# Rail track inspection cart with motor trolley

**Who needs it**
- A railway's own track workshop tests sidings and closed lines with hand-pushed testers, one rail and one method at a time.
- It wants one powered pass over both rails. It will build the equipment itself, three a year.

**What it must find**
- Ultrasonics: defects in head, web and the foot below the web, on rails up to 172 mm high.
- Alternating current field measurement: cracks in crown and gauge corner, with the sensor's face within 3 mm of the rail.
- Photographs of the running surface.
- For each rail, a distance pulse at least every 1 mm.

**Duty**
- Eight hours at 3 km/h without charging or refilling; 8 km/h in transit.
- Carries 35 kg of water and 50 kg of tools.
- Climbs 1:25 fully loaded, in any weather.
- The coupling takes a 2 kN pull.
- At points, one person must be able to bring everything but the running wheels at least 30 mm above the rail, with no hand force over 150 N.

**Safety**
- A pressed stop button, lost radio, dead battery or parted coupling brakes both vehicles and holds them on 1:25.
- Nothing may connect the two rails electrically.

**Limits**
- At most 4.2 m long coupled and 2.1 m wide, for the depot bay.
- At most 300 kg dry, for the depot's hoist.
- Rain, ballast dust and rail grease.

**Track**
- Gauge 1,435 mm, found from 1,430 to 1,452 mm.
- Rail head 69 mm wide, gauge corner radius 13 mm.
- Wheels 1,360 mm back to back, flanges 30 mm high.

**Cost aim**
- 20,000 euros each for materials, bought parts and shop time, without measuring instruments and laptops.

## Design

## What the track and the shift demand

I assume 240 kg dry. With 85 kg of load that is 325 kg. On 1:25, with 1% rolling resistance, the pull is 325 × 9.81 × (0.04 + 0.01) = 159 N.

The wheel flanges slope, so they meet the rail's rounded gauge corner only after 12.6 mm of play on each side. On 1,452 mm gauge, a cart lying against one rail has the other 12.6 + 17 = 29.6 mm further out than nominal. A sensor 3 mm from the gauge corner therefore can't be fixed to the frame.

## Choices that set the layout

| Choice | Taken | Rejected, and why |
|---|---|---|
| Ultrasonic contact | Liquid-filled rolling tyre | Sliding shoe: at an assumed 0.2 l/min per rail, 35 l lasts 1.5 hours |
| Probe lift | By hand, latched | Four actuators with controls: against the cost aim |
| Drive motors | One | Two, one to each axle: no more grip than a belt between the axles gives, but a second gearbox and controller |
| Frame | Aluminium tube | Steel in the same sections: about 70 kg more, which breaks the 300 kg limit |

## Frames that take the tow

The cart is 2.2 m long and the trolley 1.28 m. The cart's main rails are 30 × 60 × 2.5 mm tube. Each wheel runs between two short ladder rails, so its axle is held on both sides.

A 2 kN pull in the middle of the end rail alone, over 1,030 mm, gives 515 N m and 122 MPa. Weld-softened 6063 yields near 65 MPa. Three struts bring in the two front deck bearers, and the stress in these is then about 40 MPa.

The drawbar swings on a pin at the trolley and has a loose eye on the cart's pin, 82 mm away. The vehicles can then pitch and roll separately. The eye's net section is 160 mm², so 2 kN gives 12.5 MPa.

## Pulling on one axle, where two are needed

A 500 W motor gives 1.6 N m at 3,000 rpm. A 9:1 gearbox and a 22:44 toothed belt make 18:1, so the axle gets 1.6 × 18 × 0.9 = 26 N m. The 159 N at a 135 mm wheel radius need 21.5 N m. Speed is 8.5 km/h.

At the 60 N m peak the belt pulls 1,070 N, so a third bearing stands beside its pulley. That is about a tenth of the 10 kN usual for a light 25 mm bearing unit.

Grip is the limit. With about 950 N on the driven axle, an estimate to be weighed, dry rail at 0.25 gives 237 N. Greasy rail at 0.10 gives 95 N, and the trolley slips on 1:25. The climb then takes 159/0.10 = 1,590 N on driven wheels, so a second belt, again with a bearing beside each pulley, must drive the front axle from this one. Whether both axles carry that much has to be weighed with the tools aboard; the belt also takes some of the battery's small reserve.

## Brakes that close by themselves

The motor has a spring brake. On the cart a spring presses a lining on each wheel, and four cables from one lever pull the linings off. A strap ties the lever back to a 250 N holding magnet in the stop chain. Losing the chain for any reason lets the lever go.

With the brake on, each spring gives about 240 N at 80 mm from the pivot, and the lining's force passes the pivot at 64 mm: 240 × 80/64 = 300 N. Four linings at friction 0.3 give about 360 N. The slope pulls with 128 N.

## Keeping the probes over a wandering rail

Each rail has a carriage on two cross rods. Springs press two guide wheels against the gauge corner with 19 to 43 N each. The carriage floats 32.5 mm outward and 15 mm inward. The widest gauge takes 29.6 mm of the outward float, and 26.5 mm would end at 1,449 mm; the last 2.9 mm are for worn flanges and curves.

It rises on two 16 mm rods, and plungers latch it 58 mm up. Ramps meanwhile park it over the middle of the rail, ready to be lowered. Their slopes are cut low, so that they clear the fixed rollers by 2.3 mm when the carriage is fully out, and still by 1 mm once the running wheels' cone has lowered the cart by 32.5/20 = 1.6 mm. The rear cross rod sits in slots, so one end can be lifted at a time.

- **Wheel probe:** a 180 mm tyre flattened by 3 mm has a patch 2√(90² − 87²) = 46 mm long. Three beams, upright and 70° each way in steel, meet there. The upright beam crosses 46 mm of water, so its repeat echo appears at 46 × 5.9/1.48 = 183 mm of steel, below a 172 mm rail.
- **Field probe:** two rollers carry the shoe, its sole 1.5 mm above the crown and its lip 2.5 mm from the gauge side. Both ends are ramped for rail joints.
- **Measuring wheel:** 140 mm across with 1,000 pulses a turn, so 0.44 mm a pulse.

## Keeping the rails apart electrically

All four trolley wheels sit on phenolic hubs. The cart's axles lie in phenolic bushes, with a glass-epoxy washer under the nut. Everything else that touches a rail is plastic or rubber.

## Making three a year

No piece repays a permanent mould or a press tool.

| Pieces | Material | Process and what it asks |
|---|---|---|
| Frame tubes, sleeves | 6063-T6 | Sawn, drilled, welded; slots and shims take up weld spacing |
| Wheels, 8 | A356 | Sand-cast, then turned; a billet for each would weigh 22 kg |
| Hangers, sliders, rod blocks, tow forks | 6061-T6 | Milled |
| Carriage plates, encoder arms, lugs | 6061-T6 | Laser-cut |
| Control and computer cases, belt guard, guide cheeks | 5052-H32 | Laser-cut, folded; the deep cheeks are made in halves |
| Live axles | C45 tube | Sawn, cross-drilled, ground, chromed |
| Float and lift rods | Hardened shaft steel | Ground, chromed |
| Guide wheels, rollers, wipers | Acetal | Turned or milled |
| Insulating hubs and bushes | Phenolic laminate | Turned |
| Field shoes and heads, box caps | PA12 | Printed |
| Deck halves; instrument trays | Plywood; acetal | Routed |

Motor, gearbox, belt, bearings, ball guides, battery, tank, pump and instruments are bought.

## Cables and water

Five cables cross the coupling and part at break-away plugs. Probe leads hang in loops long enough for the lift. Each tap meters 2 l/h, and only the one ahead of each wheel probe is open.

## Assembly and service

1. Weld and coat the trolley frame; fit its deck and equipment, then the axles and drive.
2. Weld the cart frame; fit brakes, wheels, deck and instruments.
3. Build the carriages on the bench and lower them in.
4. Couple up, connect, and test the stop chain.

The belt is endless. To change it, the drive axle is let down, and the bearing and wheel at the belt's end are taken off.

## Check against the brief

| Target | Verdict |
|---|---|
| All methods, both rails, one pass | Provided; detection to be tested |
| Sensor within 3 mm | Met on new, straight rail: 1.5 and 2.5 mm; worn rail and tight curves to be tested. Under about 200 m radius the lip is over 3 mm from the outer rail, so it must be set to the workshop's tightest curve |
| Pulse every 1 mm | Met: 0.44 mm |
| Eight hours | Water to be tested: 2 × 2 × 8 = 32 l of 35, but the suction hose leaves about 1.4 l, so the taps may run only 5% over. Battery to be tested: 1,536 Wh at an estimated 180 W is 8.5 hours, with little reserve and with the laptops on their own cells; a tenth lost to cold or age leaves 7.7 hours, so a larger one must be chosen |
| 8 km/h | Met: 8.5 km/h |
| 35 kg of water, 50 kg of tools | Met: 25 and 37 MPa of the 65 MPa for softened 6063, even with each load on a single bearer |
| 1:25 in any weather | Dry rail to be tested: at 276 kg dry it takes 23.9 of the 26 N m; **missed on greasy rail** |
| 2 kN coupling | To be tested: about 40 MPa in the cart's bearers and 47 MPa locally in the trolley's end tube, which relies on the floor plate to keep it straight |
| Brake and hold | Holding met by calculation: 360 N against 128 N, and a parted trolley's one braked axle holds 95/0.04 = 2,375 N on greasy rail, more than it weighs; stopping distance to be tested |
| Probes 30 mm clear | Met: at the guide wheels' nominal setting 37 mm under their flanges, the lowest point, and 35.5 mm on the widest gauge, where the wheels' 1:20 cone lowers the cart by 29.6/20 = 1.5 mm. Set more than 5.5 mm lower they would miss it, so their slots end 4 mm below that setting; with 0.5 mm of play at the screws, 31 mm are left |
| 150 N by hand | **Missed by estimate**: 110 N for half the carriage's weight, and the float spring's 31 N on the 35° ramp adds 31/tan 35° = 44 N. A steeper ramp or a lighter carriage must be worked out |
| 4.2 × 2.1 m | Met: 3.77 m over the rear brake cables, 1.85 m |
| 300 kg | To be weighed: estimates run from 240 to 276 kg |
| Gauge 1,430 to 1,452 mm | Met: with the cart hard against one rail, the float over the other reaches 1,435 + 32.5 − 12.6 = 1,455 mm; over the near rail it takes 12.6 of the 15 mm inward. New guide wheels must be set no more than 3 mm below nominal for this: from 3.4 mm the raised ramps touch their rollers at 1,452 mm |
| Rails insulated | Met by layout; to be measured, with brake linings ordered free of metal wire |
| Rain, dust, grease | To be tested |
| 20,000 euros | Not costed; parts and shop hours must be priced before release. One motor, hand lifts, stock tube and folded sheet serve it |

Two more weak spots stay open. A dead trolley rolls only while someone holds the brake release, because that has no lock; the workshop must be asked whether this serves it. And beyond 12° of yaw the cart would meet the mast: the drawbar stops in the cart's fork there, and its strength against a sideways push must be worked out.

The model that follows doesn't have the belt to the front axle. Its run under the floor, its bearing plates, tensioner and guard have still to be worked out, and they hold up the trolley's release.

design.py (build123d, millimetres) builds the pieces and their assembly, and ends with product, the parts list, where each made piece names the folder of its shop programs. Its other words: bodies: what moves as one, the first standing still; joins: how the copies of a body hold; joints: a tree, each at 0 in the pose drawn; stops: copies that meet at the end of a range; couples: gears, screws, belts and cables; rolls: how it runs on the floor; springs: their two ends; cables: drawn only; order: each copy with the way it comes from, and how far; show: about six seconds of the product at work; along: threaded on before the wire is fixed; carries: the load of its use; yearly: how many are made in a year; spec: the ratings, loads, sizes and flows of such a product; drives: what moves each axis; tools: tool points with their payload. Part 1 of 6:

FILE: design.py
"""Rail track inspection cart and the motor trolley that pulls it.

X runs along the track toward the trolley, Y across it, Z up. The tips of the wheel flanges stand on z = 0.
"""

from collections import defaultdict
from contextlib import contextmanager
from math import acos, atan2, cos, degrees, hypot, pi, radians, sin, sqrt, tan

from build123d import *
from build123d.topology.shape_core import SkipClean


# ---------------------------------------------------------------- sizes

# Track: standard gauge, rail head 69 wide with gauge corners of R13
GAUGE, RAIL_HEAD, RAIL_CORNER, RAIL_TOP, BACK_TO_BACK = 1435, 69, 13, 30, 1360
RAIL_Y, BACK_Y = (GAUGE + RAIL_HEAD) / 2, BACK_TO_BACK / 2

# Running wheel: tread coned 1:20, flange 30 high
TREAD_R, FLANGE_R, WHEEL_W, TREAD_CONE = 135, 165, 95, 1 / 20
AXLE_Z = RAIL_TOP + TREAD_R
FLANGE_W, FLANGE_LIP, RIM_R, WEB_Z, WEB_T, SPOKES = 28, 12, 127, 17, 8, 5
WHEEL_WINDOW = ((60, -21), (114, -29), (116, -10), (116, 10), (114, 29), (60, 21))  # radius, angle from its middle
HUB_R, HUB_L, HUB_OPENING = 43, 85, 46
HUB_PCD, HUB_SCREWS = 68, 3
AXLE_D, BEARING_D, BEARING_W = 25, 52, 15  # bearing 6205
SEAT_TIGHT, PLASTIC_TIGHT = 0.02, 0.1  # outer rings that turn are pressed in: N7 in aluminium, tighter in acetal
BEARING_AT = (5, 68)  # from the wheel's back
CAP_T, HUB_FLANGE_T, HUB_SPIGOT = 5, 10, 30
HANGER_W, HANGER_T, HANGER_DROP, HANGER_BOLT = 140, 16, 45, 52
BUSH_D, BUSH_FLANGE, BUSH_FLANGE_D, SPACER_FLANGE = 32, 3, 44, 5
# The axle nut's 80 N m give 25 kN, which pass through the hanger: 55 MPa on the insulating washer, 35 on the bush's flange, none on its body
INSULATING_WASHER, HEAVY_WASHER, AXLE_THREAD = (25, 44, 3), (17, 40, 6), 30

# Cart frame
CART_L, CART_W, CART_TOP = 2200, 1850, 350
TUBE_W, TUBE_H, TUBE_WALL, LIGHT_WALL = 30, 60, 2.5, 2
CART_UNDER = CART_TOP - TUBE_H
SIDE_Y, END_X = (CART_W - TUBE_W) / 2, (CART_L - TUBE_W) / 2
INNER_Y, BAY_X, LADDER_Y = 515, 685, (618, 802)
WHEEL_X = (BAY_X + END_X) / 2
HANGER_AT = [y - BACK_Y for y in LADDER_Y]
WELD_PLAY = 2  # what spans two welded rails leaves them this much either way
SLEEVE_D, SLEEVE_WALL = 18, 4.5  # welded in where a bolt passes through a tube; with its wide washer it bears an M8 tightened to 18 N m
DECK_T, DECK_GAP = 12, 1
SPARE_D, PIVOT_SPARES, SIDE_SPARE_X = 5, (-25, 7), 28  # pairs of spare holes beside the brake pivots and under the rod blocks
DECK_UNDER = CART_TOP - DECK_T
BEARER_X = (-950, -BAY_X, 0, BAY_X, 950)
TOW_STRUT_Y = 60  # struts share the drawbar's pull between the end rail and the two front bearers
DECK_SCREW_Y, BEARER_SCREW_X = (-455, 455), 18

# Dead-man brake
BRAKE_PIVOT = (140, 155)  # from the wheel's centre toward the cart's end, where its cable has room
BRAKE_Y, BRAKE_W, BRAKE_ANGLE, BRAKE_GAP = 62, 30, 30, 3
BLOCK_L, BLOCK_T, ARM_BACK, BRAKE_DROP = 50, 12, 16, 80
LUG_X, LUG_T, SPRING_SEAT, PIN_D = 203, 8, 4, 10
NIPPLE, NIPPLE_X, CABLE_WAY, ADJUSTER_OUT, ADJUSTER_HEAD, ADJUSTER_L = (8, 14), 3, 5.5, 6, 6, 20
BOWDEN_BEND = 55
BLOCK_R = TREAD_R + (RAIL_Y - BACK_Y - BRAKE_Y + BRAKE_W / 2) * TREAD_CONE + BRAKE_GAP
BRAKE_LEAD = atan2(BRAKE_PIVOT[1], BRAKE_PIVOT[0]) - radians(BRAKE_ANGLE)
BRAKE_SWING = degrees(acos(cos(BRAKE_LEAD) - BRAKE_GAP / hypot(*BRAKE_PIVOT)) - BRAKE_LEAD)
LEVER_AT, LEVER_LEAN, LEVER_L, LEVER_D, LEVER_WALL_T = (-62, 150), 27, 1060, 20, 2.5
LEVER_SWING = 20  # its buffers stop it 7 degrees short of upright
LEVER_HUB, LEVER_HEEL, HEEL_RELIEF, LEVER_SOCKET, LEVER_PULL = (40, 60, 95), 15, 5, 45, 20
LEVER_BRACKET, BRACKET_T, LEVER_STOP, LEVER_BOLT = (170, 69, 77), 4, 45, 60
ANCHOR_T, ANCHOR_Z, ANCHOR_SCREW_Z = 20, (-8, 72), (2, 32)  # from the pivot, along the lever at its forward stop
BUFFER, BUFFER_STUD, BUFFER_Y, BUFFER_Z = (20, 20), 18, 17, 60
LEVER_SCREW_X, LEVER_SCREW_Y = (-70, -BEARER_SCREW_X - LEVER_AT[0]), 18  # the front pair goes into the middle bearer
LEVER_Z = CART_TOP + 30
BOWDEN_Y, BOWDEN_Z, BOWDEN_HOLE, FERRULE_D, WIRE_HEAD = (-18, -6, 6, 18), 23, (110, 150), 7, (10, 8)
STRAP_AT, STRAP_FOOT_Y, STRAP_T = 965, 566, 1.5
STRAP_LOOP, LEVER_COLLAR = 50, (32, 14)  # two collars DIN 705 keep the loop at its height
HOLD_MAGNET, KEEPER_T, MAGNET_AT = (40, 27), 6, 45  # in the strap's foot

# Springs: wire, outer diameter, active coils, free length, fitted length
FLOAT_SPRING = (2, 27, 18, 190, 119)
FIELD_SPRING = (1.5, 22, 8, 85, 48)
BRAKE_SPRING = (3, 20, 8, 66, LUG_X - BRAKE_PIVOT[0] - ARM_BACK + SPRING_SEAT)
ARM_SPRING = (1, 8, 48, 56, 74)
PROBE_SPRING = (1.2, 10, 42, 64, 84)

# Probe carriage; its y runs inboard from the middle of the rail
FLOAT_X, FLOAT_Z, FLOAT_ROD_D, FLOAT_ROD_HOLE = 540, 378, 12, 12.1
FLOAT_OUT, FLOAT_IN = 32.5, 15  # the widest gauge takes 29.6 outward
LIFT_OFFSET, LIFT_ROD_D, LIFT_TRAVEL, LIFT_DROP = 27, 16, 60, 8
LIFT_X = FLOAT_X + LIFT_OFFSET
ROD_FOOT, FOOT_PIN = (30, 76, 20), (6, 30)  # pinned to the lift rod, it takes the 40 N m of a pull on the handle
ROD_BLOCK, ROD_BLOCK_FOOT, ROD_BLOCK_SCREW, ROD_SEAT, BAR_CORNER = (54, 60, 55), 12, 18, 30, 3
ROD_SHIFT = 2  # the rear float rod gives this much along the track, so that one end can be lifted alone
OUTER_Y, INNER_RAIL_Y = RAIL_Y - SIDE_Y, RAIL_Y - INNER_Y
BLOCK_FACE = (OUTER_Y + TUBE_W / 2 + ROD_BLOCK[0], INNER_RAIL_Y - TUBE_W / 2 - ROD_BLOCK[0])
SLIDER_X, SLIDER_W, SLIDER_Z = (-20, 50), 65, (337, 407)
FLOAT_BUSH, FLOAT_FLANGE, FLOAT_PILOT, FLOAT_BUSH_SCREW = (21, 30), (42, 27), 6, 16  # ball bushing LMHP12UU
LIFT_BUSH, LIFT_FLANGE, LIFT_BUSH_PCD = (28, 37), (48, 37), 38  # ball bushing LMK16UU
BUSH_FLANGE_T, BUSH_HEAD, WASHER_T, COLLAR_W = 6, (7.5, 4.1), 3, 11
FLOAT_BUSH_END = SLIDER_W / 2 + FLOAT_BUSH[1] - FLOAT_PILOT
SPRING_END = SLIDER_W / 2 + BUSH_FLANGE_T + FLOAT_SPRING[4]
RAMP_X, RAMP_T, RAMP_Y, RAMP_Z, RAMP_ANGLE = 595, 8, (-85.5, -10), (334, 366), 35  # the slope clears its roller with the carriage fully out
RAMP_ROLLER, RAMP_ROLLER_BORE, RAMP_ROLLER_AT = (22, 40), 10.1, (-97, 365)
PLUNGER_Y, PLUNGER_PIN, LATCH_PLAY = -25, 6, 2  # it shoots over the slider 2 before the top
PLUNGER_NOSE, PLUNGER_TAIL = 10, 14  # its body on either side of the seat
LIFT_LATCHED = LIFT_TRAVEL - LATCH_PLAY
PLUNGER_Z = SLIDER_Z[1] + PLUNGER_PIN / 2 - LIFT_LATCHED
POST_W, POST_H, POST_SEAT, POST_SCREW = 45, 77, 32, 18
POST_Z = SLIDER_Z[1] + BUSH_FLANGE_T + LIFT_DROP + WASHER_T
HANDLE_D, HANDLE_L, HANDLE_Z, HANDLE_SEAT = 30, 215, 55, 35
PLATE_L, PLATE_W, PLATE_T, PLATE_UNDER = 1280, 220, 6, 262
PLATE_TOP = PLATE_UNDER + PLATE_T
BAR_L, BAR_W, BAR_H, BAR_Y = 1010, 20, 30, 94
PLATE_WINDOWS = ((-410, -350), (-212, -150), (-110, -45), (60, 92), (188, 222), (392, 418))
CABLE_POST_X, CABLE_POST_Y = (-75, 88), 75
GUIDE_X, GUIDE_R, GUIDE_FLANGE_R, GUIDE_AXLE_D = 547, 75, 96, 16
GUIDE_LEAN, GUIDE_LEAD_IN = 15, 8  # the flange's face lies on the gauge corner; its rim leads in at 45 degrees
GUIDE_ROOT = RAIL_HEAD / 2 - RAIL_CORNER * (1 - (1 - sin(radians(GUIDE_LEAN))) / cos(radians(GUIDE_LEAN)))
HOUSING, HOUSING_T, HOUSING_SCREW = (185, 116, 200), 4, (67, 28)
ROD_FOOT_Z = PLATE_UNDER - HOUSING_T - ROD_FOOT[2]
CHEEK_TIE, CHEEK_TIE_D, KEYHOLE = (70, 188), 10, (16, 140)  # the tie's place, and the width and height of the eye in the slot
GUIDE_RAISE = 4  # so far the slot goes on below the axle; beyond 5.5 the lifted flanges would hang less than 30 over the rail. Should the screws slip, the lift's stop washers catch the carriage within the probes' travel
DROP_X, DROP_Z, DROP_D, DROP_BORE, DROP_THREAD = (-436, 110, 436), (110, 284), 16, 6, 34
JET_D, JET_L, TAP_HEX, TAP_BODY, TAP_L = 1, 6, 20, 14, 48  # the tap over each jet meters 2 litres an hour, or shuts it
WIPER, WIPER_Z = (28, 64, 95), 45

# Ultrasonic wheel probe
PROBE_X, PROBE_R, TYRE_W, TYRE_T, BEAD_R = -310, 90, 76, 4, 55
TYRE_FLAT, BEAD_STRETCH = 3, 1.5  # the rail flattens the tyre to a patch 46 long
PROBE_Z = RAIL_TOP + PROBE_R - TYRE_FLAT
PROBE_HUB_Y, PROBE_HUB_R, PROBE_BEARING, PROBE_SEAL = (24, 44), 70, (20, 42, 12), (25, 35, 7)  # bearing 6004
BEAD_W, BEAD_LIP, BEAD_SQUEEZE, BEAD_RING_T = 10, 5, 1, 4  # each bead is clamped between the hub's lip and a ring
BEAD_SCREW_PCD, BEAD_SCREWS, FILL_R = 90, 6, 42
FORK_W, FORK_INSIDE, FORK_T, FORK_TOP, FORK_DROP = 100, 100, 4, 219, 40
AXLE_FLATS, FORK_SLOT, PROBE_AXLE_END, HOLDER_PIN, HOLDER_PIN_Z = 13.96, 14, 65, (4, 50), -10  # flats and pin clock the beams within 0.3 degrees
TILT_Z, TILT_KNOB_Z, TILT_RANGE, TILT_PLATE, TILT_POST = 245, 310, 5, (60, 8), (35, 40, 200)
PROBE_TRAVEL, PROBE_DROP = 10, 6  # the post slides, so that the tyre keeps its patch over steps and dips
SLIDE_RAIL, SLIDE_RAIL_Z, SLIDE_PITCH, SLIDE_RAIL_SEAT = (10, 15, 100), FORK_TOP + 3, 40, 5.5  # miniature guide MGN15H
SLIDE_BLOCK, SLIDE_H, SLIDE_SCREW, SLIDE_RACE = (12, 32, 58.8), 16, 12.5, (2.4, 7)
SADDLE_T, SADDLE_Z, SADDLE_BORE, SADDLE_SEAT, STOP_PIN_SEAT, PROBE_HOOK_BACK = 16, (FORK_TOP + PROBE_TRAVEL, 325), 6.5, 8.5, 20, 10
POST_FACE, SLIDE_Z = PROBE_X + TILT_POST[0] / 2, (TILT_Z + TILT_KNOB_Z) / 2
TILT_FACE = POST_FACE + SLIDE_H + SADDLE_T
TILT_SCREW = (10, 12)
PROBE_SHIFT, TILT_FOOT, TILT_FOOT_BOLT = 12, (30, 134, 6), 45  # squared to a rail canted 1:20, the probe is 11 off the web; the slots bring it back
TILT_FOOT_X = (TILT_FACE + TILT_PLATE[1], TILT_FACE + TILT_PLATE[1] + TILT_FOOT[0])
HOLDER_BACK, INSERT = 24, (8, 9.5)
# All three beams are aimed at the middle of the patch. 25.5 degrees in water is 70 in steel; the upright beam's 46 of water put its repeat echo under the rail's foot
BEAMS, BEAM_PATH, TRANSDUCER = (-25.5, 0, 25.5), 50, (14, 20)
LEAD_ROOM, LEAD_Z = 31, 10

# Measuring wheel and odometer
MEASURE_X, MEASURE_R, MEASURE_W, MEASURE_CORD = -90, 70, 14, 6
ARM_PIVOT, ARM_Y, ARM_T, ARM_SWING, ARM_STOP_R = (5, 140), 27, 8, (-4, 10), 35
SHOULDER_PLAY = 0.5  # the shoulder screws leave the arm and the tilt saddle free on plate as rolled
ARM_WHEEL = (MEASURE_X - ARM_PIVOT[0], RAIL_TOP + MEASURE_R - ARM_PIVOT[1])
ARM_POST, ARM_POST_D, ARM_BRACKET_X = (32, 5), 6, (-35, 45)
ENCODER_D, ENCODER_PILOT, ENCODER_PCD, ENCODER_SHAFT = 58, 36, 48, 10  # clamping flange 58
ENCODER_NOSE, ENCODER_SHAFT_L, ENCODER_FLAT = 10, 20, 18  # its pilot is 36 x 10 and its shaft 10 x 20, with a flat
MEASURE_HUB, MEASURE_SCREW = 20, 14  # from the tyre's middle toward the encoder
ODOMETER_R, ODOMETER_Y, ODOMETER_W, ODOMETER_SQUEEZE = 45, 42, 16, 1
ODOMETER_Z = AXLE_Z + TREAD_R + (RAIL_Y - BACK_Y - ODOMETER_Y) * TREAD_CONE + ODOMETER_R - ODOMETER_SQUEEZE
ODOMETER_FACE, ODOMETER_SCREW, ODOMETER_PILOT, ODOMETER_PCD = 66, 18, 20, 30

# Field probe
FIELD_X, FIELD_TRAVEL, FIELD_DROP, FIELD_GAP = 308, 15, 4, 1.5
NOSE_SHANK, NOSE_D, NOSE_L = (16, 34), 18, FIELD_SPRING[4] - FIELD_TRAVEL
ROLLER_R, ROLLER_X, ROLLER_AXLE_D = 37.5, 73, 12
FIELD_BRIDGE, FIELD_TOP, FIELD_CHEEK_T = (174, 80, 20), 172, 4
FIELD_ROD_X, FIELD_ROD_SEAT, FIELD_GUIDE, FIELD_GUIDE_SCREW = 60, 12, (160, 35, 35), 28
SHOE_L, SHOE_WALL, SHOE_SIDE, SHOE_FLOOR, SHOE_SCREW_Z = 60, 2.5, 8, 1.5, 125
LIP_GAP, LIP_T, LIP_DROP, SHOE_RAMP = 2.5, 11, 10, (15, 4)  # sole and lip ride over a step of 3 at a rail joint
FIELD_SCREW_X, FIELD_HEAD_H, FIELD_HEAD_SCREW = 35, 26, 29
COIL_BOARD, INDUCER_Z, POTTING_Z = (62, 50, 1), 44, 78
INDUCER_L, SHOE_LEDGE = 54, 2  # the yoke's legs stand on two ledges in the pocket
COIL_TRACKS, COIL_PLUG, INDUCER_PLUG = (-14, -0.5, 13, 26.5), (-24, 0), (11.5, 20.5)  # the last track reads the gauge corner
CAMERA_X, CAMERA_SCREW = 160, 18

# Equipment on the cart's deck
TANK, TANK_AT, TANK_R, TANK_WALL = (325, 580, 220), (-735, 0), (55, 30), 4
TANK_NECK_Y, TANK_STRAP_Y, TANK_BELT_Z, TANK_STRAP_W = 165, (-205, 246), 120, 25
PUMP_AT, PUMP_FEET, PUMP_Z = (50, -105), (35, 38), 42
STAND, STAND_AT, STAND_T, STAND_SCREW = (235, 110, 210), (-440, -20), 3, (80, 29)
STRAINER_Z, STRAINER_SCREW = 125, 30
# The pump's switch closes at 2 bar and opens at 3.5. Between them the accumulator gives 0.23 litres: one start in 3.5 minutes, 140 in a shift
ACCUMULATOR, ACCUMULATOR_EAR, ACCUMULATOR_TAIL, TAIL_HOLE, STRAINER_TAIL = (110, 125), 4, 40, 12, 40
ACCUMULATOR_AT = (STAND_AT[0], STAND_AT[1] + STAND_SCREW[1])
CASE_TUBE, CASE_AT, CASE_STRAP_X, CASE_CAP_T, CASE_SPIGOT = (370, 140, 120), (-65, 370), (-117, 93), 5, 14
TRAY_X, TRAY_T, TRAY_SCREW_X = (-278, 208), 8, (-255, 198)
CASE_SOCKETS, CARD = ((-22, 22), (22, 22)), (360, 100, 1.6)
ACQUISITION, ACQUISITION_AT, ACQUISITION_SCREW = (270, 270, 185), (342, 200), 90
SWITCH, SWITCH_AT, SWITCH_SCREW = (184, 140, 80), (32, 0), 70
ACQUISITION_PORTS, ACQUISITION_PORT_Z, SWITCH_PORTS, PORT_L = (-60, -20, 20, 60), 60, (-40, 0, 40), 10
JUNCTION, JUNCTION_AT, JUNCTION_SCREW = (162, 245, 75), (872, -325), 80
PACK, PACK_AT, PACK_TURN = (275, 165, 20), (440, -105), 12
VALVE_X, VALVE_SCREW, VALVE_PORT_Z, VALVE_OUTLETS = -434, 24, 13, (-12, 0, 12)

# Folded cases: length, width, height, and where their pillars stand
SHEET_T, LID_GAP, LID_H, GASKET_T, GASKET_SQUEEZE = 2, 3, 20, 4, 1.3
MOUNT_T, PILLAR_D, EAR_T, BASE_THREAD = 5, 14, 3.5, 14
CART_BOX, CART_BOX_PILLAR, CART_BOX_AT = (280, 270, 115), (120, 115), (492, -168)
ENCLOSURE, ENCLOSURE_PILLAR = (445, 295, 210), (200, 110)
CONTROL_AT, COMPUTER_AT = (1685, -445), (1685, 440)
FAN_Z, FAN_HOLE, FAN_SCREW = 100, 84, 41
PORT_COVER, PORT_COVER_AT = (54, 44, 3), (-185, 88)
CONTROL_SOCKETS, SOCKET_Z = (-13, 73, 139), 90
CONTROL_GLANDS, MOTOR_GLAND_X, COMPUTER_GLANDS, GLAND_Z = (-160, -120, -80, -40, 0, 40, 80, 165), 122, (-140, -90, -40, 10, 60, 110, 160), 70
CART_GLANDS, CART_GLAND_Z, CART_SOCKET_X = (-75, -25, 25, 75), 60, 85
SOCKET_H, SOCKET_SHANK, PLUG_L, OPERATOR_DEPTH = 16, 12, 36, 48
LINK_PLATE, LINK_X, LINK_T, LINK_SCREW, LINK_Y, LINK_Z = (210, 48, 44), 1010, 3, (32, 94), (-72, -36, 0, 36, 72), 26  # the cables' break-away plugs
STOP_AT, LOCK_AT, ISOLATOR_AT = (-94, 31), (3, -70), (84, 165)
IO_BOARD, IO_HOLES, IO_STAND = (130, 90, 1.6), [(x, i * y) for x, y in ((-60, 40), (6, 27), (60, 40)) for i in (-1, 1)], 6
HEADER_H = 9
IO_SUPPLY, IO_OUTPUTS, IO_LINK, IO_INPUTS = (-45, -37), [(x, -37) for x in (-24, -4, 16)], (41, -37), [(x, 37) for x in (-35, 0, 35)]  # its keyed headers
IO_WATCHDOG = (57, 20)  # the header of its relay's two volt-free contacts

# What the cases hold: length, width, height and place
CONVERTER, TERMINAL_RAIL = (100, 60, 30), (110, 30, 30)
CONTROL_GEAR = {"Motor controller": ((160, 95, 45), (85, -55)), "Contactor": ((55, 50, 70), (55, 55)),
                "Fuse holder": ((55, 28, 35), (145, 45)), "Safety relay": ((66, 70, 90), (-33, 60)), "Terminal rail": (TERMINAL_RAIL, (-135, 22))}
COMPUTER_GEAR = {"Computer": ((200, 130, 55), (-55, 40)), "Radio modem": ((90, 55, 30), (135, 55)),
                 "Converter": (CONVERTER, (115, -50))}
CART_GEAR = {"Converter": (CONVERTER, (-45, 70)), "Terminal rail": (TERMINAL_RAIL, (-15, -105)), "Backup module": ((60, 50, 35), (70, 65))}
TERMINALS = {"Motor controller": 6, "Contactor": 3, "Fuse holder": 3, "Safety relay": 7, "Terminal rail": 10, "Computer": 6, "Radio modem": 4, "Converter": 4, "Backup module": 3}
RELAY_BRAKE = ((12, -26), (26, -26))  # in and out of the safety relay's contact for the motor's brake
CONTROL_BOARD_AT, CART_BOARD_AT = (-105, -45), (0, -35)
CONTROL_WINDOWS = (((-185, -90), (50, 128)), ((15, 185), (92, 128)), ((-185, -15), (-128, -98)))  # they lighten the mounting plates
COMPUTER_WINDOWS = (((-185, 35), (-128, -40)), ((-140, 30), (-10, 90)), ((60, 185), (94, 128)), ((50, 185), (-128, -92)))
CART_WINDOWS = (((-121, -78), (-85, 28)), ((78, 121), (-95, 28)))

# Flatbed
BED_X, BED_W, BED_TOP = (1322, 2602), 1660, 342
BED_TUBE_W, BED_TUBE_H = 40, 50
BED_L, BED_MID, BED_UNDER = BED_X[1] - BED_X[0], sum(BED_X) / 2, BED_TOP - BED_TUBE_H
BED_BEARER_Y = (-500, -300, -100, 100, 300, 500)
DRIVE_X = 1480
FRONT_X = 2 * BED_MID - DRIVE_X
LEG_W, LEG_WALL, LEG_BOTTOM = 120, 8, 128
TREAD_T, TREAD_INSET, TREAD_PITCH, TREAD_RIB, TREAD_SCREW_INSET = 3, 22, 62, (40, 11, 1.6), 30
BED_DECK = BED_TOP + TREAD_T + TREAD_RIB[2]
TREAD_SCREW_X, TREAD_SCREW_Y = (-420, 0, 420), (-620, -200, 200, 620)
BED_HANDLE, BED_HANDLE_X = (100, 45, 12, 24), 362
BED_TIE_Y, BED_TIE_W = (-560, -255, 150), 5
BATTERY, BATTERY_AT, BATTERY_SCREW = (320, 170, 195), (1630, -105), (130, 60)
MOTOR_HOLE, DECK_GLAND, DECK_GLAND_NUT = (1850, -190), (50, 14, 38), (60, 8)  # its thread, and its lengths over and under the plate's underside
DECK_GLAND_WAYS = {"motor": (16, -8, -4), "encoder": (6, 10, -6), "brake": (5, -6, 12), "antenna": (5, 9, 8)}  # cable and place
P_CLIP, P_CLIP_REACH, P_CLIP_BORE = (12, 1.5), 11, 5.2  # they hold the antenna's lead
BEARER_CLIP_X, PLATE_CLIP, END_CLIP_Y = 1900, (1560, 262), -640
MAST_D, MAST_WALL, MAST_Z, MAST_Y = 32, 3, (195, 1615), -790
CLAMP, CLAMP_Z, CLAMP_SCREW, CLAMP_FOOT = (23, 80, 30), 266, 34, 10
CLAMP_W, CLAMP_EAR, CLAMP_PINCH, CLAMP_SLIT = 44, 32, 24, 2
LAPTOP, LAPTOP_LID, LAPTOP_LEAN = (320, 230, 35), (240, 20), 13
LAPTOP_AT = ((1685, 350, -5), (2300, -60, 90))
FIELD_UNIT_AT, HANDSET_AT = (2315, -335), (1392, 440)

# Drive
DRIVE_PLATE_Y, DRIVE_PLATE_T = (-300, -500), 8
UNIT_W, UNIT_BOLT = 25.5, 37.5  # flange bearing unit for a 25 shaft
SHIM, SHIMS = (96, 56, 1), 3  # left out or added, they take up 6 either way in the width of the welded frame
LEG_FACE = BED_W / 2 - LEG_WALL
UNIT_FACE = LEG_FACE - SHIMS * SHIM[2]
LIVE_AXLE_L, AXLE_WALL, CROSS_PIN, HUB_NOSE_D = 2 * (UNIT_FACE - 2), 4, (8, 45), 50  # spring pin ISO 8752
LIVE_AXLE_D = AXLE_D - 0.04  # h9 with its chrome
BELT_PITCH, BELT_W, BELT_T, BELT_Y, PULLEY_TEETH, BELT_CENTRES = 8, 20, 2.6, -322, (22, 44), 186  # HTD 8M, 640 long
PULLEY_R = [n * BELT_PITCH / pi / 2 - 0.69 for n in PULLEY_TEETH]
MOTOR_X, GEAR_RATIO, GEARBOX_PCD, GEARBOX_L, MOTOR_L, MOTOR_BOLT = DRIVE_X + BELT_CENTRES, 9, 96, 95, 125, 35
GEAR_SHAFT_D, GEAR_SHAFT, GEAR_KEY = 20, 40, (6, 12.5)  # the catalogue shaft of size 80, and its DIN 6885 key: width, and top from the axis
RELEASE_ARM, RELEASE_Z, RELEASE_LUG_X, RELEASE_LUG_Z = 64, (18, 26, 42), 1625, 268  # the release lies under a carrying handle
GUARD_X, GUARD_Z, GUARD_SCREW_X = (1405, 1730), (97, 335), (1440, 1600)
GUARD_PACKERS, PACKER_T = 3, 1  # washers at the guard plate; left out or added, they take up the spacing of the two welded plates

# Coupling
TOW_Z, TOW_FORK, TOW_PIN_X, TOW_WALL, TOW_BOLT, TOW_PIN_D, DRAWBAR_W, FORK_PLAY = 317, (92, 50), 70, 30, 12.5, 16, 30, 5
TOW_BUSH_D, TOW_EYE, BUSH_SQUEEZE, FORK_FLARE = 25, 24.5, 0.6, 4
NOSE_T, NOSE_BACK, HITCH_EYE, HITCH_BELL = 14, 32, 18, 2  # the drawbar's nose is loose on the cart's pin
HITCH_HEAD, HITCH_TAIL, HITCH_CLIP = (25, 8), 14, 3
YAW, PITCH, HITCH_TILT = 12, 15, 10  # at more yaw the cart would meet the mast
YAW_X, PITCH_X = CART_L / 2 + TOW_PIN_X, BED_X[0] - TOW_PIN_X

# Metric coarse threads and their clearance holes
THREAD = {3: 0.5, 4: 0.7, 5: 0.8, 6: 1, 8: 1.25, 10: 1.5, 12: 1.75, 16: 2}
CLEAR = {3: 3.4, 4: 4.5, 5: 5.5, 6: 6.6, 8: 9, 10: 11}
PLUG_TIGHT = 0.6  # of soft plugs and bushes
RIVET_NUT = {5: (7, 10), 6: (9, 12)}  # hole, and length once set

UP, DOWN, AHEAD, BACK, LEFT, RIGHT = (0, 0, 1), (0, 0, -1), (1, 0, 0), (-1, 0, 0), (0, 1, 0), (0, -1, 0)
ADD, CUT = Mode.ADD, Mode.SUBTRACT
BOTH = (-1, 1)


# ---------------------------------------------------------------- features


def span(size, middle=0):
    return middle - size / 2, middle + size / 2


def corners(x, y):
    return [(i * x, j * y) for i in BOTH for j in BOTH]


def polar(r, angle):
    return r * cos(radians(angle)), r * sin(radians(angle))


def ring_of(pcd, count):
    return [polar(pcd / 2, 360 * k / count) for k in range(count)]


def block(x, y, z, mode=ADD):
    with Locations((sum(x) / 2, sum(y) / 2, sum(z) / 2)):
        Box(abs(x[1] - x[0]), abs(y[1] - y[0]), abs(z[1] - z[0]), mode=mode)


def rod(d, at, way, length, mode=ADD):
    add(Solid.make_cylinder(d / 2, length, Plane(at, z_dir=way)), mode=mode)


def hole(d, at, way, depth):
    rod(d, at, way, depth, CUT)


def cone_cut(d0, d1, at, way, depth):
    add(Solid.make_cone(d0 / 2, d1 / 2, depth, Plane(at, z_dir=way)), mode=CUT)


def drilled(d, at, way, depth):
    """A blind hole that ends in the drill's point."""
    hole(d, at, way, depth)
    cone_cut(d, 0, Vector(at) + Vector(way) * depth, way, d / 2 / tan(radians(59)))


def tapped(m, at, way, depth):
    """A blind thread, drilled three pitches deeper."""
    hole(m, at, way, depth)
    drilled(round(m - THREAD[m] + 0.01, 1), at, way, depth + 3 * THREAD[m])


def countersunk(m, at, way, depth):
    """For an ISO 10642 head."""
    hole(CLEAR[m], at, way, depth)
    cone_cut(2.24 * m, CLEAR[m], at, way, (2.24 * m - CLEAR[m]) / 2)


def lead_in(d, at, way):
    cone_cut(d + 1, d, at, way, 0.5)


def outline(points, radius=0, plane=Plane.XY):
    """A face through corners (u, v) or (u, v, radius)."""
    face = Face(Wire.make_polygon([p[:2] for p in points]))
    for p in points:
        r = p[2] if len(p) > 2 else radius
        if r:
            face = face.fillet_2d(r, [face.vertices().sort_by_distance((p[0], p[1], 0))[0]])
    return plane.location * (face if face.normal_at().Z > 0 else -face)


def rectangle(u, v, radius=0, plane=Plane.XY):
    return outline([(u[0], v[0]), (u[1], v[0]), (u[1], v[1]), (u[0], v[1])], radius, plane)


def slot(a, b, width, plane=Plane.XY):
    with BuildSketch(plane) as sketch:
        SlotCenterPoint(((a[0] + b[0]) / 2, (a[1] + b[1]) / 2), b, width)
    return sketch.sketch


def arc_slot(centre, r, start, sweep, width, plane=Plane.XY):
    with BuildSketch(plane) as sketch:
        with BuildLine():
            path = CenterArc(centre, r, start, sweep, mode=Mode.PRIVATE)
        SlotArc(path, width)
    return sketch.sketch


def polygon(r, sides, plane=Plane.XY):
    return outline([polar(r, 360 * k / sides) for k in range(sides)], 0, plane)


def hexagon(across_flats, z=0):
    return polygon(across_flats / sqrt(3), 6, Plane.XY.offset(z))


def half_section(*points):
    """Corners (r, z) of a turned piece, to revolve about Z."""
    return outline(points, 0, Plane.XZ)


def stepped(*steps, bore=0, edge=0.5):
    """The half section of a shaft or sleeve with steps (d, from, to) and chamfered ends."""
    points = [(d / 2, z) for d, *ends in steps for z in ends]
    (r0, z0), (r1, z1), r = points[0], points[-1], bore / 2
    inside = [(r + edge, z1), (r, z1 - edge), (r, z0 + edge), (r + edge, z0)] if bore else [(0, z1), (0, z0)]
    return half_section((r0 - edge, z0), (r0, z0 + edge), *points[1:-1], (r1, z1 - edge), (r1 - edge, z1), *inside)


def box_tube(length, w, h, wall=TUBE_WALL, mitred=False):
    """A length of box section along X, its top at z = 0; mitres leave the -Y side long."""
    block(span(length), span(w), (-h, 0))
    block(span(length), span(w - 2 * wall), (wall - h, -wall), CUT)
    for i in BOTH if mitred else ():
        extrude(outline([(i * length / 2, -w / 2), (i * length / 2, w / 2), (i * (length / 2 - w), w / 2)]), h, DOWN, mode=CUT)


def fold(at, way, width, t, wall):
    """A wall folded up from a sheet on z = 0, inside radius t. at: the foot of its outer face; wall: its outline (along, z)."""
    way = Vector(way)
    along = Vector(UP).cross(way)
    axis = Axis(Vector(at) - way * 2 * t + Vector(0, 0, 2 * t), -along)
    revolve(rectangle(span(width), (0, t), 0, Plane(Vector(at) - way * 2 * t, along, way)), axis, 90)
    extrude(outline(wall, 0, Plane(at, along, way)), t, -way)


def upright(width, t, height, radius=0):
    return [(-width / 2, 2 * t), (width / 2, 2 * t), (width / 2, height, radius), (-width / 2, height, radius)]


def folded_tray(length, width, t, long_h, end_h):
    """A floor with four walls; the long walls close the corners."""
    block(span(length - 4 * t), span(width - 4 * t), (0, t))
    for i in BOTH:
        fold((0, i * width / 2, 0), (0, i, 0), length - 4 * t, t, upright(length, t, long_h))
        fold((i * length / 2, 0, 0), (i, 0, 0), width - 4 * t, t, upright(width - 2 * t - 1, t, end_h))


def band(points, radius, width, plane, t=STRAP_T):
    """Webbing drawn tight round an outline."""
    inner = outline(points, radius, plane)
    extrude(Face(inner.outer_wire().offset_2d(t), [inner.outer_wire()]), width / 2, both=True)


def box_points(u, v):
    return [(u[0], v[0]), (u[1], v[0]), (u[1], v[1]), (u[0], v[1])]


# ---------------------------------------------------------------- cart frame and deck


ROD_BLOCK_X = [i * FLOAT_X + j * ROD_BLOCK_SCREW for i, j in corners(1, 1)]


def rivet_hole(m, x, y=0):
    hole(RIVET_NUT[m][0], (x, y, 0), DOWN, TUBE_WALL)


def rod_block_holes():
    for x in ROD_BLOCK_X:
        rivet_hole(6, x)


def pivot_holes(d, x, spares=True):
    z = AXLE_Z + BRAKE_PIVOT[1] - CART_TOP
    hole(d, (x, -TUBE_W / 2, z), LEFT, TUBE_W)
    for j in BOTH if spares else ():
        hole(SPARE_D, (x + PIVOT_SPARES[0], -TUBE_W / 2, z + j * PIVOT_SPARES[1]), LEFT, TUBE_W)


def make_side_rail():
    with BuildPart() as rail:
        box_tube(CART_L, TUBE_W, TUBE_H, mitred=True)
        rod_block_holes()
        for i, j in corners(1, 1):
            hole(SPARE_D, (i * FLOAT_X + j * SIDE_SPARE_X, -TUBE_W / 2, -TUBE_H / 2), LEFT, TUBE_WALL)
    return rail.part


def make_end_rail():
    with BuildPart() as rail:
        box_tube(CART_W, TUBE_W, TUBE_H, mitred=True)
        for i in BOTH:
            hole(SLEEVE_D, (i * TOW_BOLT, -TUBE_W / 2, TOW_Z - CART_TOP), LEFT, TUBE_W)
    return rail.part


def make_inner_rail():
    """The brake pins go in through its larger holes."""
    with BuildPart() as rail:
        box_tube(CART_L - 2 * TUBE_W, TUBE_W, TUBE_H)
        rod_block_holes()
        pivot_holes(PIN_D + 2, -WHEEL_X - BRAKE_PIVOT[0], spares=False)
        for i in BOTH:
            pivot_holes(PIN_D + 2, i * WHEEL_X + BRAKE_PIVOT[0])
            rivet_hole(5, VALVE_X + i * VALVE_SCREW)
    return rail.part


def make_bay_bar():
    with BuildPart() as bar:
        box_tube(SIDE_Y - INNER_Y - TUBE_W, TUBE_W, TUBE_H)
        hole(5, (-120, 0, -TUBE_H), UP, TUBE_WALL)  # vent
    return bar.part


def make_ladder_rail():
    with BuildPart() as rail:
        box_tube(END_X - BAY_X - TUBE_W, TUBE_W, TUBE_H)
        pivot_holes(PIN_D + 0.3, BRAKE_PIVOT[0])
        for i in BOTH:
            hole(SLEEVE_D, (i * HANGER_BOLT, 0, 0), DOWN, TUBE_H)
            rivet_hole(5, i * ODOMETER_SCREW)
    return rail.part


def make_rear_ladder_rail():
    """Its second pivot hole puts the brake behind the wheel, clear of the carriage"""
    with BuildPart() as rail:
        add(make_ladder_rail())
        pivot_holes(PIN_D + 0.3, -BRAKE_PIVOT[0], spares=False)
    return rail.part


def bolt_sleeve(length):
    with BuildPart() as sleeve:
        rod(SLEEVE_D, (0, 0, 0), UP, length)
        hole(SLEEVE_D - 2 * SLEEVE_WALL, (0, 0, 0), UP, length)
    return sleeve.part


def make_ladder_sleeve():
    """Its welds lie in chamfers and are dressed flush for the washer and the hanger"""
    return bolt_sleeve(TUBE_H)


def make_end_sleeve():
    return bolt_sleeve(TUBE_W)


def make_deck_bearer():
    with BuildPart() as bearer:
        box_tube(2 * INNER_Y - TUBE_W, TUBE_H, TUBE_W, LIGHT_WALL)
        for x in DECK_SCREW_Y:
            for i in BOTH:
                rivet_hole(6, x, i * BEARER_SCREW_X)
    return bearer.part


def make_middle_bearer():
    """Also anchors the brake lever."""
    with BuildPart() as bearer:
        add(make_deck_bearer())
        for x, y in DECK_FIXINGS["lever"][2:]:
            rivet_hole(6, y, -x)
    return bearer.part


TOW_STRUT_X, CENTRE_STRUT_X = (BEARER_X[-1] + TUBE_H / 2, END_X - TUBE_W / 2), (BEARER_X[-2] + TUBE_H / 2, BEARER_X[-1] - TUBE_H / 2)


def strut(ends):
    with BuildPart() as tube:
        box_tube(ends[1] - ends[0], TUBE_W, TUBE_W, LIGHT_WALL)
        hole(5, (0, 0, -TUBE_W), UP, LIGHT_WALL)  # vent
    return tube.part


def make_tow_strut():
    return strut(TOW_STRUT_X)


def make_centre_strut():
    return strut(CENTRE_STRUT_X)


def around(centre, offsets):
    return [(centre[0] + x, centre[1] + y) for x, y in offsets]


DECK_SCREWS = [(x + i * BEARER_SCREW_X, y) for x in BEARER_X for i in BOTH if i * x >= 0 for y in DECK_SCREW_Y]
DECK_FIXINGS = {
    "stand": around(STAND_AT, [(i * STAND_SCREW[0], STAND_SCREW[1]) for i in BOTH]),
    "lever": around(LEVER_AT, [(x, j * LEVER_SCREW_Y) for x in LEVER_SCREW_X for j in BOTH]),
    "trays": [(CASE_AT[0] + x, i * CASE_AT[1]) for x in TRAY_SCREW_X for i in BOTH],
    "acquisition": around(ACQUISITION_AT, corners(ACQUISITION_SCREW, ACQUISITION_SCREW)),
    "switch": around(SWITCH_AT, [(i * SWITCH_SCREW, 0) for i in BOTH]),
    "junction": around(JUNCTION_AT, [(0, i * JUNCTION_SCREW) for i in BOTH]),
    "link": [(LINK_X + LINK_SCREW[0], j * LINK_SCREW[1]) for j in BOTH],
    "box": around(CART_BOX_AT, corners(*CART_BOX_PILLAR))}
DECK_SLOTS = [(TANK_AT[0] + i * (TANK[0] / 2 + 1), y) for i in BOTH for y in TANK_STRAP_Y]
DECK_SLOT, BOWDEN_HOLE_D = (8, 36), 40


def deck_half(side):
    """The router's table is 1250 long, so the deck is in halves"""
    half_w = INNER_Y - TUBE_W / 2 - DECK_GAP
    with BuildPart() as deck:
        ends = sorted((side * DECK_GAP / 2, side * (CART_L / 2 - TUBE_W - DECK_GAP)))
        extrude(rectangle(ends, (-half_w, half_w), 6), DECK_T)
        for x, y in DECK_SCREWS:
            if x * side > 0:
                countersunk(6, (x, y, DECK_T), DOWN, DECK_T)
        for x, y in sum(DECK_FIXINGS.values(), []):
            if x * side > 0:
                hole(CLEAR[6], (x, y, 0), UP, DECK_T)
        if side > 0:
            hole(BOWDEN_HOLE_D, (*BOWDEN_HOLE, 0), UP, DECK_T)
        else:
            hole(TAIL_HOLE, (*ACCUMULATOR_AT, 0), UP, DECK_T)
        for x, y in DECK_SLOTS if side < 0 else ():
            reach = (DECK_SLOT[1] - DECK_SLOT[0]) / 2
            extrude(slot((x, y - reach), (x, y + reach), DECK_SLOT[0]), DECK_T, mode=CUT)
    return deck.part


def make_rear_deck():
    return deck_half(-1)


def make_front_deck():
    return deck_half(1)


# ---------------------------------------------------------------- wheels


def tread_r(z):
    return TREAD_R + (RAIL_Y - BACK_Y - z) * TREAD_CONE


def wheel_casting(stock=0):
    """Flange, rim, web, spokes and hub, from the wheel's back outward; stock is added on the faces that are turned."""
    front, lip, top = WEB_Z + WEB_T, FLANGE_R - FLANGE_LIP, WHEEL_W + stock
    flange = [(FLANGE_R + stock, -stock), (FLANGE_R + stock + 0.5, WEB_Z), (FLANGE_R + stock, 18 + stock)] if stock else [(FLANGE_R - 3, 0), (FLANGE_R, 3), (FLANGE_R, 18, 4)]
    back = [(0, -stock), (HUB_R - 3 - stock / 10, -stock), (HUB_R - 3 + WEB_Z / 10, WEB_Z, 4), (lip - WEB_Z / 2, WEB_Z, 6), (lip + stock / 2, -stock)]
    face = [(tread_r(FLANGE_W) + stock, FLANGE_W + stock, 5), (tread_r(WHEEL_W) + stock, top), (RIM_R + stock / 40, top), (RIM_R - (WHEEL_W - front) / 40, front, 4),
            (HUB_R + (HUB_L - front) / 40, front, 4), (HUB_R - stock / 40, HUB_L + stock), (0, HUB_L + stock)]
    revolve(half_section(*back, *flange, *face), Axis.Z)
    pitch = 360 / SPOKES
    for k in range(SPOKES):
        half = [(6, front - 1), (4.5, 68, 3)]
        extrude(outline(half + [(-y, *rest) for y, *rest in half[::-1]], 0, Plane.YZ.rotated((0, 0, k * pitch)).offset(HUB_R - 6)), RIM_R - HUB_R + 8)
        fillet(edges(Select.NEW), 3)
    for k in range(SPOKES):
        turn = Plane.XY.rotated((0, 0, k * pitch))
        window = [polar(r, pitch / 2 + angle) for r, angle in WHEEL_WINDOW]
        extrude(outline(window, 7, turn.offset(WEB_Z - 1)), WEB_T + 2, taper=-3, mode=CUT)


def make_wheel():
    with BuildPart() as wheel:
        wheel_casting()
        hole(HUB_OPENING, (0, 0, 0), UP, HUB_L)
        hole(BEARING_D - SEAT_TIGHT, (0, 0, BEARING_AT[0]), UP, HUB_L)
        lead_in(BEARING_D - SEAT_TIGHT, (0, 0, HUB_L), DOWN)
        for x, y in ring_of(HUB_PCD, HUB_SCREWS):
            tapped(6, (x, y, HUB_L), DOWN, 13)
    return wheel.part


def make_hub_cap():
    spigot = HUB_L - BEARING_AT[1] - BEARING_W - 0.2  # leaves the bearings end float
    with BuildPart() as cap:
        revolve(stepped((BEARING_D - 0.1, -spigot, 0), (2 * HUB_R - 2, 0, CAP_T), bore=38), Axis.Z)
        for x, y in ring_of(HUB_PCD, HUB_SCREWS):
            hole(CLEAR[6], (x, y, 0), UP, CAP_T)
    return cap.part


AXLE_STEPS = (HANGER_AT[0] - HANGER_T / 2 - 2, HANGER_AT[0] + HANGER_T / 2 + BUSH_FLANGE + WELD_PLAY, BEARING_AT[0], HANGER_AT[1] + HANGER_T / 2 + INSULATING_WASHER[2] - 1)


def make_wheel_axle():
    """Clamped in the outer hanger; its tail floats in the inner one."""
    tail, collar, seat, shoulder = AXLE_STEPS
    with BuildPart() as axle:
        revolve(stepped((AXLE_D - 0.02, tail, collar), (32, collar, seat), (AXLE_D - 0.02, seat, shoulder), (16, shoulder, shoulder + AXLE_THREAD), edge=1), Axis.Z)
    return axle.part


def spacer_sleeve(*steps):
    with BuildPart() as sleeve:
        revolve(stepped(*steps, bore=AXLE_D + 0.2), Axis.Z)
    return sleeve.part


def make_bearing_spacer():
    return spacer_sleeve((32, 0, BEARING_AT[1] - BEARING_AT[0] - BEARING_W))


def make_wheel_spacer():
    """Its flange backs all of the bush's."""
    length = HANGER_AT[1] - HANGER_T / 2 - BUSH_FLANGE - BEARING_AT[1] - BEARING_W
    return spacer_sleeve((32, 0, length - SPACER_FLANGE), (BUSH_FLANGE_D, length - SPACER_FLANGE, length))


def make_insulating_bush():
    """Ends short of the hanger's far face, so that the nut never bears on it."""
    with BuildPart() as bush:
        revolve(stepped((BUSH_FLANGE_D, -BUSH_FLANGE, 0), (BUSH_D + 0.05, 0, HANGER_T - 0.5), bore=AXLE_D + 0.05), Axis.Z)
    return bush.part


def make_insulating_washer():
    return plain_ring(*INSULATING_WASHER)


def make_heavy_washer():
    return plain_ring(*HEAVY_WASHER)


HANGER_H = CART_UNDER - AXLE_Z
HANGER_POCKET = ((32, HANGER_H - 15), span(76), 9, 12)  # along, across, corner radius, depth


def make_axle_hanger():
    with BuildPart() as hanger:
        extrude(outline([(-HANGER_DROP, -HANGER_W / 2, 15), (HANGER_H, -HANGER_W / 2), (HANGER_H, HANGER_W / 2), (-HANGER_DROP, HANGER_W / 2, 15)]), HANGER_T)
        extrude(rectangle(*HANGER_POCKET[:3], Plane.XY.offset(HANGER_T)), -HANGER_POCKET[3], mode=CUT)
        hole(BUSH_D, (0, 0, 0), UP, HANGER_T)
        lead_in(BUSH_D, (0, 0, HANGER_T), DOWN)
        for i in BOTH:
            tapped(8, (HANGER_H, i * HANGER_BOLT, HANGER_T / 2), BACK, 23)
    return hanger.part


# ---------------------------------------------------------------- dead-man brake


def on_block(r, along):
    """A point r out from the axle toward the brake block and along its face, seen from the brake's pivot."""
    n = polar(1, BRAKE_ANGLE)
    return r * n[0] - along * n[1] - BRAKE_PIVOT[0], r * n[1] + along * n[0] - BRAKE_PIVOT[1]

def make_brake_arm():
    toe, heel = on_block(BLOCK_R + BLOCK_T, -BLOCK_L / 2), on_block(BLOCK_R + BLOCK_T, BLOCK_L / 2)
    with BuildPart() as arm:
        extrude(outline([toe, (ARM_BACK, toe[1], 3), (ARM_BACK, 18, 6), (-14, 18, 6), heel], 0, Plane.XZ), BRAKE_W / 2, both=True)
        hole(PIN_D, (0, -BRAKE_W / 2, 0), LEFT, BRAKE_W)
        hole(6, (0, 0, 18), DOWN, 18)
        hole(BRAKE_SPRING[1] + 1, (ARM_BACK, 0, -BRAKE_DROP), BACK, SPRING_SEAT)
        hole(CABLE_WAY, (NIPPLE_X, 0, -BRAKE_DROP), AHEAD, ARM_BACK - NIPPLE_X)
        hole(NIPPLE[0] + 0.2, (NIPPLE_X, -BRAKE_W / 2, -BRAKE_DROP), LEFT, BRAKE_W)
    return arm.part


def make_brake_block():
    with BuildPart() as lining:
        extrude(rectangle(span(BLOCK_L), span(BRAKE_W), 2), BLOCK_T)
    return lining.part


def clip_pin(d, length, groove, clip, ends, head=None):
    """A pin along Z through a grip of that length, with DIN 6799 grooves outside it."""
    width = clip + 0.1
    first = [(head[0], -head[1], 0)] if head else [(d, -width - 3, -width), (groove, -width, 0)]
    with BuildPart() as pin:
        revolve(stepped(*first, (d, 0, length), (groove, length, length + width), (d, length + width, length + width + 3), edge=ends), Axis.Z)
    return pin.part


BRAKE_PIN_L = LADDER_Y[1] - LADDER_Y[0] + TUBE_W + WELD_PLAY + 0.6


def make_brake_pin():
    return clip_pin(PIN_D - 0.05, BRAKE_PIN_L, 8, 1, 0.5)


def make_brake_lug():
    with BuildPart() as lug:
        drop = CART_UNDER - AXLE_Z - BRAKE_PIVOT[1] + BRAKE_DROP
        extrude(outline([(-20, -20, 8), (drop, -20), (drop, 20), (-20, 20, 8)]), LUG_T)
        hole(8, (0, 0, 0), UP, LUG_T)
    return lug.part


def coil(spring):
    wire, outer, _, _, fitted = spring
    with BuildPart() as body:
        rod(outer, (0, 0, 0), UP, fitted)
        hole(outer - 2 * wire, (0, 0, 0), UP, fitted)
    return body.part


def make_brake_spring():
    return coil(BRAKE_SPRING)


def make_cable_adjuster():
    with BuildPart() as adjuster:
        extrude(hexagon(11), ADJUSTER_HEAD)
        rod(8, (0, 0, 0), DOWN, ADJUSTER_L)
        hole(5.2, (0, 0, ADJUSTER_HEAD), DOWN, ADJUSTER_HEAD + ADJUSTER_L)
    return adjuster.part


def make_cable_nipple():
    """A barrel whose end screw grips the wire. Its cross hole and screw are left off"""
    d, length = NIPPLE
    with BuildPart() as nipple:
        revolve(stepped((d, *span(length))), Axis.Z)
    return nipple.part


def make_wire_head():
    """Cast on the lever's end of a brake wire."""
    with BuildPart() as head:
        revolve(stepped((WIRE_HEAD[0], 0, WIRE_HEAD[1]), edge=1), Axis.Z)
    return head.part


def make_lever_bracket():
    """A channel; the cables' pull stays in the plane of its cheeks, between the pivot and the anchor block."""
    length, width, height = LEVER_BRACKET
    t, top = BRACKET_T, length / 2 - 25
    holes = [(PIN_D + 0.1, at) for at in (Vector(), LEVER_STOP_AT)] + [(CLEAR[6], at) for at in ANCHOR_SCREWS]
    with BuildPart() as bracket:
        block(span(length), span(width - 4 * t), (0, t))
        for i in BOTH:
            fold((0, i * width / 2, 0), (0, i, 0), length, t, [(-length / 2, 2 * t), (length / 2, 2 * t), (top, height, 10), (-top, height, 10)])
        for d, at in holes:
            hole(d, at + (0, -width / 2, LEVER_Z - CART_TOP), LEFT, width)
        for x in LEVER_SCREW_X:
            for j in BOTH:
                hole(CLEAR[6], (x, j * LEVER_SCREW_Y, 0), UP, t)
    return bracket.part


ANCHOR_W = LEVER_BRACKET[1] - 2 * BRACKET_T


def make_lever_anchor():
    """Screwed between the bracket's cheeks, it takes the 1260 N of the four cable casings and carries the lever's buffers; x = 0 faces the hub."""
    with BuildPart() as anchor:
        block((0, ANCHOR_T), span(ANCHOR_W), ANCHOR_Z)
        for y in BOWDEN_Y:
            hole(FERRULE_D, (0, y, BOWDEN_Z), AHEAD, ANCHOR_T)
            lead_in(FERRULE_D, (ANCHOR_T, y, BOWDEN_Z), BACK)
        for j in BOTH:
            hole(6, (0, j * BUFFER_Y, BUFFER_Z), AHEAD, ANCHOR_T)
            for z in ANCHOR_SCREW_Z:
                tapped(6, (ANCHOR_T / 2, j * ANCHOR_W / 2, z), (0, -j, 0), 14)
    return anchor.part


def make_lever_buffer():
    """The pair takes the 3 J of the released lever in 5 of its length."""
    d, length = BUFFER
    with BuildPart() as buffer:
        revolve(stepped((6, -BUFFER_STUD, 0), (d, 0, length)), Axis.Z)
    return buffer.part


LEVER_TOP = LEVER_HUB[2] - LEVER_HEEL


def make_lever_hub():
    thick, width, _ = LEVER_HUB
    with BuildPart() as hub:
        block(span(thick), span(width), (-LEVER_HEEL, LEVER_TOP))
        for i in BOTH:  # the heel clears the bracket's bends
            block(span(thick), (i * (width / 2 - BRACKET_T), i * width / 2), (-LEVER_HEEL, HEEL_RELIEF - LEVER_HEEL), CUT)
        hole(PIN_D, (0, -width / 2, 0), LEFT, width)
        hole(LEVER_D + 0.1, (0, 0, LEVER_TOP), DOWN, LEVER_SOCKET)
        lead_in(LEVER_D + 0.1, (0, 0, LEVER_TOP), DOWN)
        hole(CLEAR[6], (-thick / 2, 0, LEVER_BOLT), AHEAD, thick)
        for y in BOWDEN_Y:
            hole(CABLE_WAY, (-thick / 2, y, LEVER_PULL), AHEAD, thick)
            cone_cut(CABLE_WAY + 4, CABLE_WAY, (thick / 2, y, LEVER_PULL), BACK, 2)  # eases the wire's bend
    return hub.part


def make_brake_lever():
    with BuildPart() as lever:
        length = LEVER_L - LEVER_TOP + LEVER_SOCKET
        rod(LEVER_D, (0, 0, 0), UP, length)
        hole(LEVER_D - 2 * LEVER_WALL_T, (0, 0, 0), UP, length)
        hole(CLEAR[6], (-LEVER_D / 2, 0, LEVER_BOLT - LEVER_TOP + LEVER_SOCKET), AHEAD, LEVER_D)
    return lever.part


def make_lever_plug():
    with BuildPart() as plug:
        revolve(stepped((LEVER_D - 2 * LEVER_WALL_T + PLUG_TIGHT, -12, 0), (LEVER_D, 0, 4), edge=1), Axis.Z)
    return plug.part


def make_lever_collar():
    d, width = LEVER_COLLAR
    with BuildPart() as collar:
        revolve(stepped((d, 0, width), bore=LEVER_D + 0.2), Axis.Z)
        hole(6, (0, 0, width / 2), AHEAD, d / 2)
    return collar.part


def make_cable_ferrule():
    with BuildPart() as ferrule:
        revolve(stepped((FERRULE_D + PLASTIC_TIGHT, -8, 0), (10, 0, 12), bore=5.2, edge=0.3), Axis.Z)
    return ferrule.part


LEVER_PIN_L = LEVER_BRACKET[1] + 0.6


def make_lever_pin():
    return clip_pin(PIN_D - 0.05, LEVER_PIN_L, 8, 1, 0.5)


LEVER_WAY = Vector(-sin(radians(LEVER_LEAN)), 0, cos(radians(LEVER_LEAN)))
LEVER_ACROSS = Vector(LEFT).cross(LEVER_WAY)
LEVER_STOP_AT = LEVER_WAY * LEVER_STOP - LEVER_ACROSS * (LEVER_HUB[0] + PIN_D) / 2
LEVER_PIVOT = Vector(*LEVER_AT, LEVER_Z)
ANCHOR_WAY, ANCHOR_ACROSS = (way.rotate(Axis.Y, LEVER_SWING) for way in (LEVER_WAY, LEVER_ACROSS))
ANCHOR_AT = ANCHOR_ACROSS * (LEVER_HUB[0] / 2 + BUFFER[1])
ANCHOR_SCREWS = [ANCHOR_AT + ANCHOR_ACROSS * ANCHOR_T / 2 + ANCHOR_WAY * z for z in ANCHOR_SCREW_Z]
FERRULES = [LEVER_PIVOT + ANCHOR_AT + ANCHOR_ACROSS * ANCHOR_T + ANCHOR_WAY * BOWDEN_Z + (0, y, 0) for y in BOWDEN_Y]
STRAP_FOOT = Vector(-END_X, STRAP_FOOT_Y, CART_TOP + STRAP_T)
STRAP_HEAD = LEVER_PIVOT + LEVER_WAY * STRAP_AT - STRAP_FOOT
STRAP_PLANE = Plane((0, 0, 0), x_dir=STRAP_HEAD.cross(Vector(LEFT)), z_dir=STRAP_HEAD)
KEEPER_AT, RATCHET_AT = MAGNET_AT + HOLD_MAGNET[1], 150


def make_anchor_loop():
    """Looped round the end rail, it carries the holding magnet."""
    with BuildPart() as loop:
        band(box_points(span(TUBE_W), (-TUBE_H - STRAP_T, -STRAP_T)), 0, 45, Plane.XZ)
        loft([rectangle(span(20), span(3)), rectangle(span(36), span(3), 0, STRAP_PLANE.offset(MAGNET_AT))], ruled=True)
    return loop.part


def make_hold_magnet():
    d, length = HOLD_MAGNET
    with BuildPart() as magnet:
        revolve(stepped((d, 0, length), edge=1), Axis.Z)
    return magnet.part


def make_keeper():
    with BuildPart() as keeper:
        revolve(stepped((HOLD_MAGNET[0] + 6, 0, KEEPER_T), edge=1), Axis.Z)
    return keeper.part


def make_ratchet_strap():
    """From the magnet's keeper up to its loop round the lever."""
    start = KEEPER_AT + KEEPER_T
    with BuildPart() as strap:
        extrude(rectangle(span(45), span(3), 0, STRAP_PLANE.offset(start)), STRAP_HEAD.length - start - 5)
        extrude(rectangle(span(62), (1.5, 7), 0, STRAP_PLANE.offset(260)), 190)  # the spare end, wrapped round
        rod(LEVER_D + 6, STRAP_HEAD - LEVER_WAY * STRAP_LOOP / 2, LEVER_WAY, STRAP_LOOP)
        for j in BOTH:  # its edges give way to the collars
            hole(LEVER_COLLAR[0] + 1, STRAP_HEAD + LEVER_WAY * j * STRAP_LOOP / 2, LEVER_WAY * j, LEVER_COLLAR[1])
        hole(LEVER_D, STRAP_HEAD - LEVER_WAY * 90, LEVER_WAY, 180)
    return strap.part


def make_ratchet():
    with BuildPart() as ratchet:
        for i in BOTH:
            extrude(outline([(-14, -55), (14, -55), (24, 45), (-14, 45)], 8, Plane.YZ.offset(i * 22.5)), i * 3)
        for y, z, d in ((-7.5, -45, 12), (11.5, 25, 20)):
            rod(d, (-25, y, z), AHEAD, 50)
    return ratchet.part
